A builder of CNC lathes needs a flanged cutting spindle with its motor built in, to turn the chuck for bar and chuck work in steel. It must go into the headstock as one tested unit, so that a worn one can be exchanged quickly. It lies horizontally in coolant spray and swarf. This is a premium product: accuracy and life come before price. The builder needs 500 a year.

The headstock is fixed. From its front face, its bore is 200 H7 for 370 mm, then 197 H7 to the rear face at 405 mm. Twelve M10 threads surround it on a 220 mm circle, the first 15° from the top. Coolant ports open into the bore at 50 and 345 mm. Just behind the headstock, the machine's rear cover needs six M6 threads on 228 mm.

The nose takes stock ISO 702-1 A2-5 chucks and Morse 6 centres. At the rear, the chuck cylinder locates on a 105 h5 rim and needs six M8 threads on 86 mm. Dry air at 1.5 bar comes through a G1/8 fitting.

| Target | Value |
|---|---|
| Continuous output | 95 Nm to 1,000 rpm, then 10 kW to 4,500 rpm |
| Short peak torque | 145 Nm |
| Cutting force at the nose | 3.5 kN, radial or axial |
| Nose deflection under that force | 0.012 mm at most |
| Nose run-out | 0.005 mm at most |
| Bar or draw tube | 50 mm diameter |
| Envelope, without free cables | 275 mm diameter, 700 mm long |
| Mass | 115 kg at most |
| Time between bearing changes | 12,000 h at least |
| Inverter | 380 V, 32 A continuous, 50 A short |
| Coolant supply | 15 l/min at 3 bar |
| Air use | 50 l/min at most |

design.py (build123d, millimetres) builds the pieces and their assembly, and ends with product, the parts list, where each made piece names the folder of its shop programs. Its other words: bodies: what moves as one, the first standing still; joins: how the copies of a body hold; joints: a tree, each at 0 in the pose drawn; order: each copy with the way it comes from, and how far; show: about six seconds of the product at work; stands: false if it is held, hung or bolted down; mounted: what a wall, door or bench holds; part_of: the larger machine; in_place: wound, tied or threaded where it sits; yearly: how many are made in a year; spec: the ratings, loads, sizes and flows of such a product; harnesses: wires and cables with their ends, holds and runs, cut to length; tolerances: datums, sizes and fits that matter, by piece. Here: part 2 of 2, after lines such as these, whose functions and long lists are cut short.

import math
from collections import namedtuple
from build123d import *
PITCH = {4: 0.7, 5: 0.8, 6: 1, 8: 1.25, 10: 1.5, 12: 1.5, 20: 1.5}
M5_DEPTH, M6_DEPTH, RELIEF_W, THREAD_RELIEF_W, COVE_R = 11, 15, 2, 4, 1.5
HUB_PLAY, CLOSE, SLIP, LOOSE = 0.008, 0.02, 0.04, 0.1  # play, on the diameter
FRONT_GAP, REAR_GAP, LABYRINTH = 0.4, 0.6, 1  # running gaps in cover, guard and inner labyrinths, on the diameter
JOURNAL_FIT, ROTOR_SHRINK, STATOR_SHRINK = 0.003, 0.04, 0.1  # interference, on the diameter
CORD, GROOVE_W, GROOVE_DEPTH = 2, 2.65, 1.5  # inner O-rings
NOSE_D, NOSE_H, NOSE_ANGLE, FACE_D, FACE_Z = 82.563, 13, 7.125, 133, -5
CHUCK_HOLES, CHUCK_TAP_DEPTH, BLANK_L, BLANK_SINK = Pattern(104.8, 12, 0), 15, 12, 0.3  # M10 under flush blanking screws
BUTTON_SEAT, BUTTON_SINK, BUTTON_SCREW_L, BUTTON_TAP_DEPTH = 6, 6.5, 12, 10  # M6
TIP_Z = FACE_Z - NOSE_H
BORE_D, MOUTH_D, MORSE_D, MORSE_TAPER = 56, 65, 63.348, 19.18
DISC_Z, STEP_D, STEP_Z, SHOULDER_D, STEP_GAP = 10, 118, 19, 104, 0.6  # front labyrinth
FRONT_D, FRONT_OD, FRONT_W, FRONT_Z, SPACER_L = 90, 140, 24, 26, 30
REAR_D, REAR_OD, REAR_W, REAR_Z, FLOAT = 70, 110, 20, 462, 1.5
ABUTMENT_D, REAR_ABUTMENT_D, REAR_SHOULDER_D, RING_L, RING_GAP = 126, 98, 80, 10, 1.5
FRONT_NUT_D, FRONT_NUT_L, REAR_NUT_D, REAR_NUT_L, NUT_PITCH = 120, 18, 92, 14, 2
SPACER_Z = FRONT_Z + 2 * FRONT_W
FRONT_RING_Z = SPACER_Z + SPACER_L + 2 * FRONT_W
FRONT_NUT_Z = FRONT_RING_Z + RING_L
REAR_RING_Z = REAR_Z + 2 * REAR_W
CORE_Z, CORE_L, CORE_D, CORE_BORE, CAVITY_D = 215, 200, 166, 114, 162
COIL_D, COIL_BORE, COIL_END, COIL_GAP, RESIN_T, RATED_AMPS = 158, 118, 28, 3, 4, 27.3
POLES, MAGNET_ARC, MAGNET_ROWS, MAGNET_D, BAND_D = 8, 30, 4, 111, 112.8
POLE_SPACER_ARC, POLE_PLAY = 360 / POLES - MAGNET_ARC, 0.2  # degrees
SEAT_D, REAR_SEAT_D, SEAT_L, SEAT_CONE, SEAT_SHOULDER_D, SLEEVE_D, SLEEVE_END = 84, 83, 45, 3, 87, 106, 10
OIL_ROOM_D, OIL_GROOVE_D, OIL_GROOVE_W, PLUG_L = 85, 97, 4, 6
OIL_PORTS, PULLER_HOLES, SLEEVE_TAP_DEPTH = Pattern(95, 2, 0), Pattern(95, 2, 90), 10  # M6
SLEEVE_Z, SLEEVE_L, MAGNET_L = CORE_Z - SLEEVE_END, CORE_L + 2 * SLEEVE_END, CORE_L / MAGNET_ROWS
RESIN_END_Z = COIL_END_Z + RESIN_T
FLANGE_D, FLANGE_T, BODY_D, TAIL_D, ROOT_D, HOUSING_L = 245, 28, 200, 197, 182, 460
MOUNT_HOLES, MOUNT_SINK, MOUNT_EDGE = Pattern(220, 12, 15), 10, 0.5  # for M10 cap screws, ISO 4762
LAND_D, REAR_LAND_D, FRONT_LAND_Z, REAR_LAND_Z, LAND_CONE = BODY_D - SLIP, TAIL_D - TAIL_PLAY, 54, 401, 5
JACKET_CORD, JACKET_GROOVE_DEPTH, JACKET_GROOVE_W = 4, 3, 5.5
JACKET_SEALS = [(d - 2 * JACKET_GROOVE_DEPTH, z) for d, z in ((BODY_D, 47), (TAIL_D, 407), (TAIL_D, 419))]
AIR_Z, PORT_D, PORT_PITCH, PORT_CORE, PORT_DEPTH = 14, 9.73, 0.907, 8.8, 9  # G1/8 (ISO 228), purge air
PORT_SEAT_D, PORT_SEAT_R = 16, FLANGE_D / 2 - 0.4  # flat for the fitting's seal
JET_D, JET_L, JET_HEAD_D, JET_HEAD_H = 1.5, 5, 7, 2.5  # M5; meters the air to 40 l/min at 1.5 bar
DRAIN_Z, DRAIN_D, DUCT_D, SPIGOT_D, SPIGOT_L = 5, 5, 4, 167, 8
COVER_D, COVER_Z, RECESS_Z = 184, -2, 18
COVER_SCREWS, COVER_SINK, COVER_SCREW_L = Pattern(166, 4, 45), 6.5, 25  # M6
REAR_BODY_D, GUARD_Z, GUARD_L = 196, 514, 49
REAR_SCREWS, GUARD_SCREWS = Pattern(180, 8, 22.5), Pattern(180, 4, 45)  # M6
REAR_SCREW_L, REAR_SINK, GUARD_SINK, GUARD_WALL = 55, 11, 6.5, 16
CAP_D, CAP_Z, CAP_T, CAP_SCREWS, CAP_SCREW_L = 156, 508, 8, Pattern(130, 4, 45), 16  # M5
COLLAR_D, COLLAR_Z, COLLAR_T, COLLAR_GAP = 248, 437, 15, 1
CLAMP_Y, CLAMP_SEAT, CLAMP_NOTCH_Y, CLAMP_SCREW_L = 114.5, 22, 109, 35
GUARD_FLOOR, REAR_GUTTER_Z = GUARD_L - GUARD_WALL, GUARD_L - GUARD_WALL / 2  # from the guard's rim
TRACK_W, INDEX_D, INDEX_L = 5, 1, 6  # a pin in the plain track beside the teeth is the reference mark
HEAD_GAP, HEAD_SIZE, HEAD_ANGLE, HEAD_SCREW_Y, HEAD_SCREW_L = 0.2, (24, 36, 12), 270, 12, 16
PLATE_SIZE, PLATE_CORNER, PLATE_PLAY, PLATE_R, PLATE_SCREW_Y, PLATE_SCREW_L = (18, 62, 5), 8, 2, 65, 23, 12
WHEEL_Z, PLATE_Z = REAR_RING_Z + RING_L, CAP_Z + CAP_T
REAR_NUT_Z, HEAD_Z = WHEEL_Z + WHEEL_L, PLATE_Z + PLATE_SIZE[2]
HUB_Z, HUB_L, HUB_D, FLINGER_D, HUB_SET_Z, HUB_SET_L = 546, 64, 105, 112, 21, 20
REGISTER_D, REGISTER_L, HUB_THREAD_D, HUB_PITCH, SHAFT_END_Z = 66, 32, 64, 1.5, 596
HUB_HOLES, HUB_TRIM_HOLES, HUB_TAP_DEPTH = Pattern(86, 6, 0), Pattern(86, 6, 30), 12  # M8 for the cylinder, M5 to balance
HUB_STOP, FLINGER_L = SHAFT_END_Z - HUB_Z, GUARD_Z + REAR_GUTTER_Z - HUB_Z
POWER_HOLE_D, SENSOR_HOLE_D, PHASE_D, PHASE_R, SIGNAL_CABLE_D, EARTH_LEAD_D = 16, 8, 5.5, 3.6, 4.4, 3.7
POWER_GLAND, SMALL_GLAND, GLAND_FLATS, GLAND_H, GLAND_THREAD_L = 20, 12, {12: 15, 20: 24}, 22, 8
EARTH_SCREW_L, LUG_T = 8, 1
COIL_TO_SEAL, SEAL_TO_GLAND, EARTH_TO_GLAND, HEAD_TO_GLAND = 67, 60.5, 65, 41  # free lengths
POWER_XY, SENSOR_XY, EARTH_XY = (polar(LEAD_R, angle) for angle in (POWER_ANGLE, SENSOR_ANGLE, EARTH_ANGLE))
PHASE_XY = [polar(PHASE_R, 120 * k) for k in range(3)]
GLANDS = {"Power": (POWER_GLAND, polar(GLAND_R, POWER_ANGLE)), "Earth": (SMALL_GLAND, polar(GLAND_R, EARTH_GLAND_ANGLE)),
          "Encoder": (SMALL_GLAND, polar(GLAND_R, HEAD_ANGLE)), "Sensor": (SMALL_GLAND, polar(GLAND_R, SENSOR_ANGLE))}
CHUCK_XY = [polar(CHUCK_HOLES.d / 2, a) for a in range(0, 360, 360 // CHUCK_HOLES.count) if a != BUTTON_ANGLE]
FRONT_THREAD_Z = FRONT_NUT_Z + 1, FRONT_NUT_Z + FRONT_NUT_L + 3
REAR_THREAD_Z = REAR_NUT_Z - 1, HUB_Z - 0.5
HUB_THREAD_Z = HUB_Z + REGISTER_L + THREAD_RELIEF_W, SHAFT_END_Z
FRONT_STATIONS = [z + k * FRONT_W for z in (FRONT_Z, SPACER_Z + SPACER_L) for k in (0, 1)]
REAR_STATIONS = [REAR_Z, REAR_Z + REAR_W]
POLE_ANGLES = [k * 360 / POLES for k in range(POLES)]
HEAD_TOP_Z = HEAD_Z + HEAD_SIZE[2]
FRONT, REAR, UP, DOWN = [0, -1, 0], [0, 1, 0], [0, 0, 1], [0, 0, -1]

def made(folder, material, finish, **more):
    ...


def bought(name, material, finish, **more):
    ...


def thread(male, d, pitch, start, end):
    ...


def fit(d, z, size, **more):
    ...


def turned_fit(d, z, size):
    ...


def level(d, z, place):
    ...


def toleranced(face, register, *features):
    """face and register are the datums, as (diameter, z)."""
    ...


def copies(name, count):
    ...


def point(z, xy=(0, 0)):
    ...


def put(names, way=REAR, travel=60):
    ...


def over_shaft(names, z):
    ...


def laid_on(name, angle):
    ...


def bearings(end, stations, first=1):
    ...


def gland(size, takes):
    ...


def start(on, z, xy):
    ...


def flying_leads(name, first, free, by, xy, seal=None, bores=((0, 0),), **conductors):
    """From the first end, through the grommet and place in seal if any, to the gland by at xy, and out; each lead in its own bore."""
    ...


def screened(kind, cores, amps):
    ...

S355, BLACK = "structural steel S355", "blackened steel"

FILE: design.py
FRONT_BEARING = bought("angular contact ball bearing 7018 AC P4, 90 x 140 x 24, matched set of four, greased for life",
                       "bearing steel 100Cr6", "steel")
REAR_BEARING = bought("angular contact ball bearing 7014 C P4, 70 x 110 x 20, matched pair, greased for life",
                      "bearing steel 100Cr6", "steel")
MAGNETS, POLE_SPACERS = copies("Magnet", POLES * MAGNET_ROWS), copies("Pole spacer", POLES)
BLANKS, OIL_PLUGS = copies("Blanking screw, thread lock", len(CHUCK_XY)), copies("Oil plug, thread lock", OIL_PORTS.count)
POTTING, JACKET_RINGS = ["Front potting-1", "Rear potting-1"], ["Jacket O-ring-1", *copies("Rear jacket O-ring", 2)]
INNER_RINGS = copies("Front bearing inner ring", len(FRONT_STATIONS)) + copies("Rear bearing inner ring", len(REAR_STATIONS))
PHASES = {"U": "brown", "V": "black", "W": "grey"}
SIGNALS = {"+5V": "red", "0V": "blue", "A+": "white", "A-": "brown", "B+": "pink", "B-": "black", "R+": "grey", "R-": "yellow"}
SENSORS = {"T+": "white", "T-": "brown", "PTC1": "green", "PTC2": "yellow"}
MICRONS = [-0.004, 0.004]  # ground to suit the measured mate

product = {
    "name": "Flanged motorized lathe spindle",
    "part_of": "CNC lathe",
    "yearly": 500,
    "stands": False,
    "mounted": ["Housing-1"],
    "pieces": {
        "Housing": made("housing", "steel C45", "steel"),
        "Shaft": made("shaft", "alloy steel 42CrMo4", "steel", threads=[
            thread(True, FRONT_D, NUT_PITCH, *FRONT_THREAD_Z), thread(True, REAR_D, NUT_PITCH, *REAR_THREAD_Z),
            thread(True, HUB_THREAD_D, HUB_PITCH, *HUB_THREAD_Z)]),
        "Drive button": made("drive_button", "steel C45", "steel"),
        "Front cover": made("front_cover", S355, "steel"),
        "Inner spacer": made("inner_spacer", S355, "steel"),
        "Outer spacer": made("outer_spacer", S355, "steel"),
        "Front labyrinth ring": made("front_ring", S355, "steel"),
        "Rear labyrinth ring": made("rear_ring", S355, "steel"),
        "Rotor sleeve": made("rotor_sleeve", S355, "steel"),
        "Pole spacer": made("pole_spacer", "pultruded GRP", "#c9c48a plastic"),
        "Rotor band": made("rotor_band", "insulation winding", "#c9c48a plastic"),
        "Stator core": made("stator_core", "electrical steel M270-35A", "steel"),
        "Stator winding": made("stator_winding", "copper winding", "copper"),
        "Front potting": made("front_potting", "cast epoxy", "black plastic"),
        "Rear potting": made("rear_potting", "cast epoxy", "black plastic"),
        "Rear housing": made("rear_housing", "steel C45", "steel"),
        "Rear bearing cap": made("bearing_cap", S355, "steel"),
        "Encoder wheel": made("encoder_wheel", "steel C45", "steel"),
        "Encoder plate": made("encoder_plate", "mild steel S235", BLACK),
        "Cylinder hub": made("hub", "steel C45", BLACK, threads=[
            thread(False, HUB_THREAD_D, HUB_PITCH, REGISTER_L + 2, HUB_STOP - THREAD_RELIEF_W)]),
        "Rear guard": made("guard", S355, BLACK),
        "Collar half": made("collar_half", S355, BLACK),
        "Front bearing inner ring": FRONT_BEARING, "Front bearing outer ring": FRONT_BEARING,
        "Rear bearing inner ring": REAR_BEARING, "Rear bearing outer ring": REAR_BEARING,
        "Front locknut": bought("precision locknut M90x2 with locking screws", "steel", BLACK,
                                threads=[thread(False, FRONT_D, NUT_PITCH, 0, FRONT_NUT_L)]),
        "Rear locknut": bought("precision locknut M70x2 with locking screws", "steel", BLACK,
                               threads=[thread(False, REAR_D, NUT_PITCH, 0, REAR_NUT_L)]),
        "Magnet": bought(f"NdFeB arc magnet N35UH, {MAGNET_D} x {SLEEVE_D} x {MAGNET_ARC} degrees, {MAGNET_L:g} long",
                         "magnet NdFeB", "nickel"),
        "Temperature sensor": {"bought": "winding temperature sensor Pt1000 with PTC thermistor triplet 150 C, reinforced insulation, "
                                         "with cable", "finish": "white plastic", "grams": 3},
        "Encoder head": {"bought": "gear-tooth encoder head, module 0.4, reference track, 1 Vpp, 5 V 0.3 W, with screened cable",
                         "finish": "aluminium", "grams": 30},
        "Power gland": gland(POWER_GLAND, f"with an insert for three leads of {PHASE_D}"),
        "Earth gland": gland(SMALL_GLAND, "for 3 to 6"), "Signal gland": gland(SMALL_GLAND, "EMC, for 3 to 6"),
        "Power grommet": bought(f"three-way plug grommet for a hole of {POWER_HOLE_D}", "silicone", "black rubber"),
        "Sensor grommet": bought(f"plug grommet for a hole of {SENSOR_HOLE_D}", "silicone", "black rubber"),
        "Air jet": bought(f"slotted jet M5 x {JET_L}, bore {JET_D}", "brass", "brass", threads=[thread(True, 5, PITCH[5], 0, -JET_L)]),
        "Button screw, thread lock": {"bought": f"ISO4762 M6x{BUTTON_SCREW_L}", "finish": "steel"},
        "Blanking screw, thread lock": {"bought": f"ISO4026 M10x{BLANK_L}", "finish": "steel"},
        "Oil plug, thread lock": {"bought": f"ISO4026 M6x{PLUG_L}"},
        "Cover screw": {"bought": f"ISO4762 M6x{COVER_SCREW_L}", "finish": "steel"},
        "Rear screw": {"bought": f"ISO4762 M6x{REAR_SCREW_L}"},
        "Guard screw": {"bought": f"ISO4762 M6x{REAR_SCREW_L}"},
        "Collar screw": {"bought": f"ISO4762 M6x{CLAMP_SCREW_L}", "finish": BLACK},
        "Cap screw": {"bought": f"ISO4762 M5x{CAP_SCREW_L}"},
        "Plate screw, thread lock": {"bought": f"ISO4762 M5x{PLATE_SCREW_L}"},
        "Head screw, thread lock": {"bought": f"ISO4762 M4x{HEAD_SCREW_L}"},
        "Earth screw, thread lock": {"bought": f"ISO4762 M5x{EARTH_SCREW_L}"},
        "Hub set screw, thread lock": {"bought": f"ISO4026 M6x{HUB_SET_L}"},
        "Index pin": {"bought": f"ISO2338 {INDEX_D}x{INDEX_L}"},
        "Jacket O-ring": bought(f"ORING {JACKET_SEALS[0][0]}x{JACKET_CORD}", "rubber FKM", "light grey rubber"),
        "Rear jacket O-ring": bought(f"ORING {JACKET_SEALS[1][0]}x{JACKET_CORD}", "rubber FKM", "light grey rubber"),
        "Cover O-ring": {"bought": f"ORING {FRONT_OD - 2 * GROOVE_DEPTH:g}x{CORD}", "material": "rubber NBR"},
        "Rear O-ring": {"bought": f"ORING {SPIGOT_D - 2 * GROOVE_DEPTH:g}x{CORD}", "material": "rubber NBR"},
    },
    "bodies": {
        "frame": ["Housing-1"],
        "rotor": ["Shaft-1", *INNER_RINGS, "Inner spacer-1", "Front labyrinth ring-1", "Front locknut-1", "Rotor sleeve-1", *MAGNETS,
                  "Rotor band-1", "Rear labyrinth ring-1", "Encoder wheel-1", "Index pin-1", "Rear locknut-1", "Cylinder hub-1",
                  *copies("Hub set screw, thread lock", 2), "Drive button-1", "Button screw, thread lock-1", *BLANKS, *OIL_PLUGS,
                  *POLE_SPACERS],
    },
    # The rear outer rings also slide in their bore as the shaft warms, 1.5 each way at most
    "joints": [{"name": "spindle", "type": "hinge", "on": "frame", "moves": "rotor", "at": point(SPACER_Z), "axis": REAR}],
    # Core, sleeve (at 120 C) and front inner rings are shrunk on by heat; the rear pair is pushed on cold, by its inner rings.
    "joins": [
        ["Stator core-1", "Housing-1", "press"], ["Stator winding-1", "Stator core-1", "glue"],
        ["Temperature sensor-1", "Stator winding-1", "glue"], ["Index pin-1", "Encoder wheel-1", "glue"],
        ["Rotor sleeve-1", "Shaft-1", "press"], ["Rotor band-1", "Rotor sleeve-1", "glue"],
        *[[name, on, "glue"] for name in MAGNETS + POLE_SPACERS for on in ("Rotor sleeve-1", "Rotor band-1")],
        *[[name, on, "glue"] for name in POTTING for on in ("Stator winding-1", "Housing-1")],
        *[[name, "Shaft-1", "press"] for name in INNER_RINGS],
        *[[f"{name} grommet-1", "Rear bearing cap-1", "press"] for name in ("Power", "Sensor")],
        *[[name, "Housing-1", "clamp"] for name in copies("Collar half", 2)],
    ],
    "order": [
        {"put": ["Housing-1"]}, put("Air jet-1", UP),
        {"group": "stator", "steps": [
            {"put": ["Stator core-1"]}, {"put": ["Stator winding-1"], "in_place": "wound"}, put("Temperature sensor-1")]},
        put("@stator", REAR, 290), *[{"put": [name], "in_place": "poured"} for name in POTTING],
        {"group": "rotor", "steps": [
            {"put": ["Rotor sleeve-1"]},
            *[laid_on(name, a + MAGNET_ARC + POLE_SPACER_ARC / 2) for name, a in zip(POLE_SPACERS, POLE_ANGLES)],
            *[laid_on(name, a + MAGNET_ARC / 2) for name, a in zip(MAGNETS, POLE_ANGLES * MAGNET_ROWS)],
            {"put": ["Rotor band-1"], "in_place": "wound"}]},
        {"group": "cover", "steps": [{"put": ["Front cover-1"]}, put("Cover O-ring-1")]},
        {"group": "shaft", "steps": [
            {"put": ["Shaft-1"]}, put("Drive button-1", FRONT), put("Button screw, thread lock-1", FRONT), put(BLANKS, FRONT),
            over_shaft("@cover", COVER_Z), *bearings("Front", FRONT_STATIONS[:2]),
            over_shaft("Inner spacer-1", SPACER_Z), over_shaft("Outer spacer-1", SPACER_Z), *bearings("Front", FRONT_STATIONS[2:], 3),
            over_shaft("Front labyrinth ring-1", FRONT_RING_Z), over_shaft("Front locknut-1", FRONT_NUT_Z),
            over_shaft("@rotor", SLEEVE_Z), put(OIL_PLUGS)]},
        # The shaft group is balanced, then guided in on a fixture against the magnets' pull
        put("@shaft", FRONT, SHAFT_END_Z + 10), put(copies("Cover screw", COVER_SCREWS.count), FRONT),
        {"group": "rear housing", "steps": [{"put": ["Rear housing-1"]}, put("Rear O-ring-1", FRONT), put("Rear O-ring-2")]},
        over_shaft("@rear housing", HOUSING_L - SPIGOT_L), put(copies("Rear screw", REAR_SCREWS.count), REAR, 80),
        *bearings("Rear", REAR_STATIONS), over_shaft("Rear labyrinth ring-1", REAR_RING_Z),
        over_shaft("Rear bearing cap-1", REAR_RING_Z), put(copies("Cap screw", CAP_SCREWS.count)),
        put(["Power grommet-1", "Sensor grommet-1"]),
        {"group": "wheel", "steps": [{"put": ["Encoder wheel-1"]}, put("Index pin-1", UP)]},
        over_shaft("@wheel", WHEEL_Z), over_shaft("Rear locknut-1", REAR_NUT_Z),
        put("Encoder plate-1"), put(copies("Plate screw, thread lock", 2)),
        put("Encoder head-1"), put(copies("Head screw, thread lock", 2)), put("Earth screw, thread lock-1"),
        put("Cylinder hub-1", REAR, 70), put("Hub set screw, thread lock-1", UP), put("Hub set screw, thread lock-2", DOWN),
        {"group": "guard", "steps": [{"put": ["Rear guard-1"]}, put(["Power gland-1", "Earth gland-1", *copies("Signal gland", 2)])]},
        put("@guard", REAR, 110), put(copies("Guard screw", GUARD_SCREWS.count), REAR, 80),
        *[{"put": [name], "in_place": "opened"} for name in JACKET_RINGS],
        put("Collar half-1", UP, 120), put("Collar half-2", DOWN, 120), put("Collar screw-1", UP), put("Collar screw-2", DOWN),
    ],
    # The leads of winding and sensor are threaded through rear housing, cap and grommets as these go on
    "harnesses": [
        flying_leads("Motor leads", start("Stator winding-1", RESIN_END_Z, POWER_XY), SEAL_TO_GLAND, "Power gland-1", GLANDS["Power"][1],
                     ("Power grommet-1", POWER_XY), PHASE_XY,
                     wires=[[net, f"in.{k}", f"out {k}.1", f"6 mm2 silicone {colour} 3 kV", RATED_AMPS]
                            for k, (net, colour) in enumerate(PHASES.items(), 1)]),
        flying_leads("Earth lead", {"on": "Earth screw, thread lock-1", "by": "ring M5", "at": point(PLATE_Z, EARTH_XY),
                                    "out": [-0.86, 0, 0.51], "row": REAR},
                     EARTH_TO_GLAND, "Earth gland-1", GLANDS["Earth"][1], wires=[["PE", "in.1", "out 1.1", "6 mm2 PTFE green-yellow"]]),
        flying_leads("Encoder cable", start("Encoder head-1", HEAD_TOP_Z, GLANDS["Encoder"][1]), HEAD_TO_GLAND, "Signal gland-1",
                     GLANDS["Encoder"][1], cables=screened("4x2x0.14 screened twisted pair cable", SIGNALS, 0.06)),
        flying_leads("Sensor cable", start("Temperature sensor-1", RESIN_END_Z, SENSOR_XY), SEAL_TO_GLAND, "Signal gland-2",
                     GLANDS["Sensor"][1], ("Sensor grommet-1", SENSOR_XY), cables=screened("4x0.25 screened PTFE cable", SENSORS, 0.001)),
    ],
    "tolerances": {
        "Housing": toleranced(
            (BODY_D + 8, FLANGE_T), (FRONT_OD, SPACER_Z),
            fit(FRONT_OD, SPACER_Z, "H5"), fit(CORE_D, CORE_Z + 9, "H6", position=0.03), fit(SPIGOT_D, HOUSING_L - 9, "H5", position=0.02),
            fit(LAND_D, FLANGE_T + 9, "js6", position=0.02), fit(REAR_LAND_D, COLLAR_Z - 9, "js6", position=0.02),
            fit(COVER_D, RECESS_Z / 2, "H7"), *[turned_fit(d, z, "h9") for d, z in JACKET_SEALS],
            level(COVER_SCREWS.d, RECESS_Z, 0.02), level(ABUTMENT_D + 6, FRONT_RING_Z, 0.02), level(REAR_SCREWS.d, HOUSING_L, 0.05)),
        # Short taper (+0.01 / 0 at the face), face and Morse taper (AT4) are ground from the journals, to their gauges,
        # and run out by 0.003 at most.
        "Shaft": toleranced(
            (FRONT_D + 6, FRONT_Z), (FRONT_D, SPACER_Z),
            fit(FRONT_D + JOURNAL_FIT, SPACER_Z, MICRONS), fit(REAR_D + JOURNAL_FIT, REAR_Z + 9, MICRONS, position=0.005),
            fit(SEAT_D + ROTOR_SHRINK, CORE_Z, "js5"), fit(REAR_SEAT_D + ROTOR_SHRINK, CORE_Z + CORE_L, "js5"),
            fit(REGISTER_D - HUB_PLAY, HUB_Z + 9, MICRONS, position=0.005),
            turned_fit(FACE_D, DISC_Z - 2, "h8"), turned_fit(STEP_D, STEP_Z - 2, "h8"), turned_fit(SHOULDER_D, FRONT_Z - 2, "h8"),
            level(FACE_D - 4, FACE_Z, 0.02), level(REAR_D + 5, REAR_Z, 0.05)),
        "Front cover": toleranced(
            (COVER_D - 6, RECESS_Z), (FRONT_OD, RECESS_Z + 1),
            fit(FRONT_OD - SLIP, RECESS_Z + 1, "js6"), turned_fit(COVER_D - LOOSE, 1, "h8"), level(FRONT_OD - 6, FRONT_Z, 0.01),
            *[turned_fit(d + FRONT_GAP, z, "H8") for d, z in ((FACE_D, 0), (STEP_D, STEP_Z - 1), (SHOULDER_D, STEP_Z + 2))]),
        "Rotor sleeve": toleranced(
            (SLEEVE_D, 0), (SEAT_D, 9), fit(SEAT_D, 9, "JS5"), fit(REAR_SEAT_D, SLEEVE_L - 9, "JS5", position=0.015)),
        "Stator core": toleranced((CORE_D - 6, 0), (CORE_D, 9), fit(CORE_D + STATOR_SHRINK, 9, "js6")),
        "Rear housing": toleranced(
            (SPIGOT_D + 4, HOUSING_L), (REAR_OD, REAR_Z + 9),
            fit(REAR_OD + CLOSE / 2, REAR_Z + 9, "H5"), fit(SPIGOT_D - CLOSE, HOUSING_L - 1, "js5", position=0.008),
            turned_fit(SPIGOT_D - LOOSE, GUARD_Z + 1, "h8")),
        "Rear guard": toleranced(
            (SPIGOT_D + 6, 0), (SPIGOT_D, 9), turned_fit(SPIGOT_D, 9, "H8"),
            turned_fit(FLINGER_D + REAR_GAP, GUARD_FLOOR + 2, "H9"), turned_fit(HUB_D + REAR_GAP, GUARD_L - 2, "H9")),
        "Cylinder hub": toleranced(
            (BORE_D + 3, HUB_STOP), (REGISTER_D, 9), fit(REGISTER_D, 9, MICRONS), fit(HUB_D, HUB_L - 9, "h5", position=0.01),
            turned_fit(FLINGER_D, 3, "h9"), level(HUB_D - 5, HUB_L, 0.02)),
        "Encoder wheel": toleranced((REAR_D + 6, 0), (REAR_D, 9), fit(REAR_D + CLOSE, 9, "H6")),
        **{name: toleranced((d + 6, 0), (d, 5), turned_fit(d + SLIP, 5, "H7")) for name, d in (
            ("Inner spacer", FRONT_D), ("Front labyrinth ring", FRONT_D), ("Rear labyrinth ring", REAR_D))},
    },
    "spec": {
        # Unpowered at 5000 rpm the motor gives 1.9 kV peak: its leads bear that, and the machine's inverter has fuses and a clamp.
        "volts": 380, "watts": 11000, "rpm": 5000, "grams": 104000, "size": [COLLAR_D, HUB_Z + HUB_L - TIP_Z, COLLAR_D],
        "mates": [["Shaft-1", "A2-5 nose", point(FACE_Z), FRONT], ["Shaft-1", "MT6 socket", point(TIP_Z), FRONT],
                  ["Housing-1", "G1/8 port", point(AIR_Z, (PORT_SEAT_R, 0)), UP], ["Housing-1", f"PCD {MOUNT_HOLES.d}"],
                  ["Cylinder hub-1", f"PCD {HUB_HOLES.d}"]],
        # 105 Nm at 27.3 A without end; 161.4 Nm is the short peak, at 42 A.
        "work": [{"drive": "spindle", "by": "motor", "out": "spindle", "travel": 360, "newtons": 105000, "rated": 161400}],
        "loads": [{"joint": "spindle", "newton_metres": 161.4},
                  {"on": "Shaft-1", "newtons": 4000, "way": DOWN, "at": point(FACE_Z, (NOSE_D / 2, 0))},
                  {"on": "Shaft-1", "newtons": 4000, "way": REAR, "at": point(FACE_Z, (CHUCK_HOLES.d / 2, 0))}],
        "flows": [{"of": "air", "bar": 1.5, "bore": JET_D,
                   "in": point(AIR_Z, (FLANGE_D / 2 - 3, 0)), "out": point(DRAIN_Z, (1 - FLANGE_D / 2, 0))}],
    },
    "show": [{"move": {"spindle": 90}, "seconds": 1.5}, {"move": {"spindle": 1440}, "seconds": 4.5, "steady": True}],
}
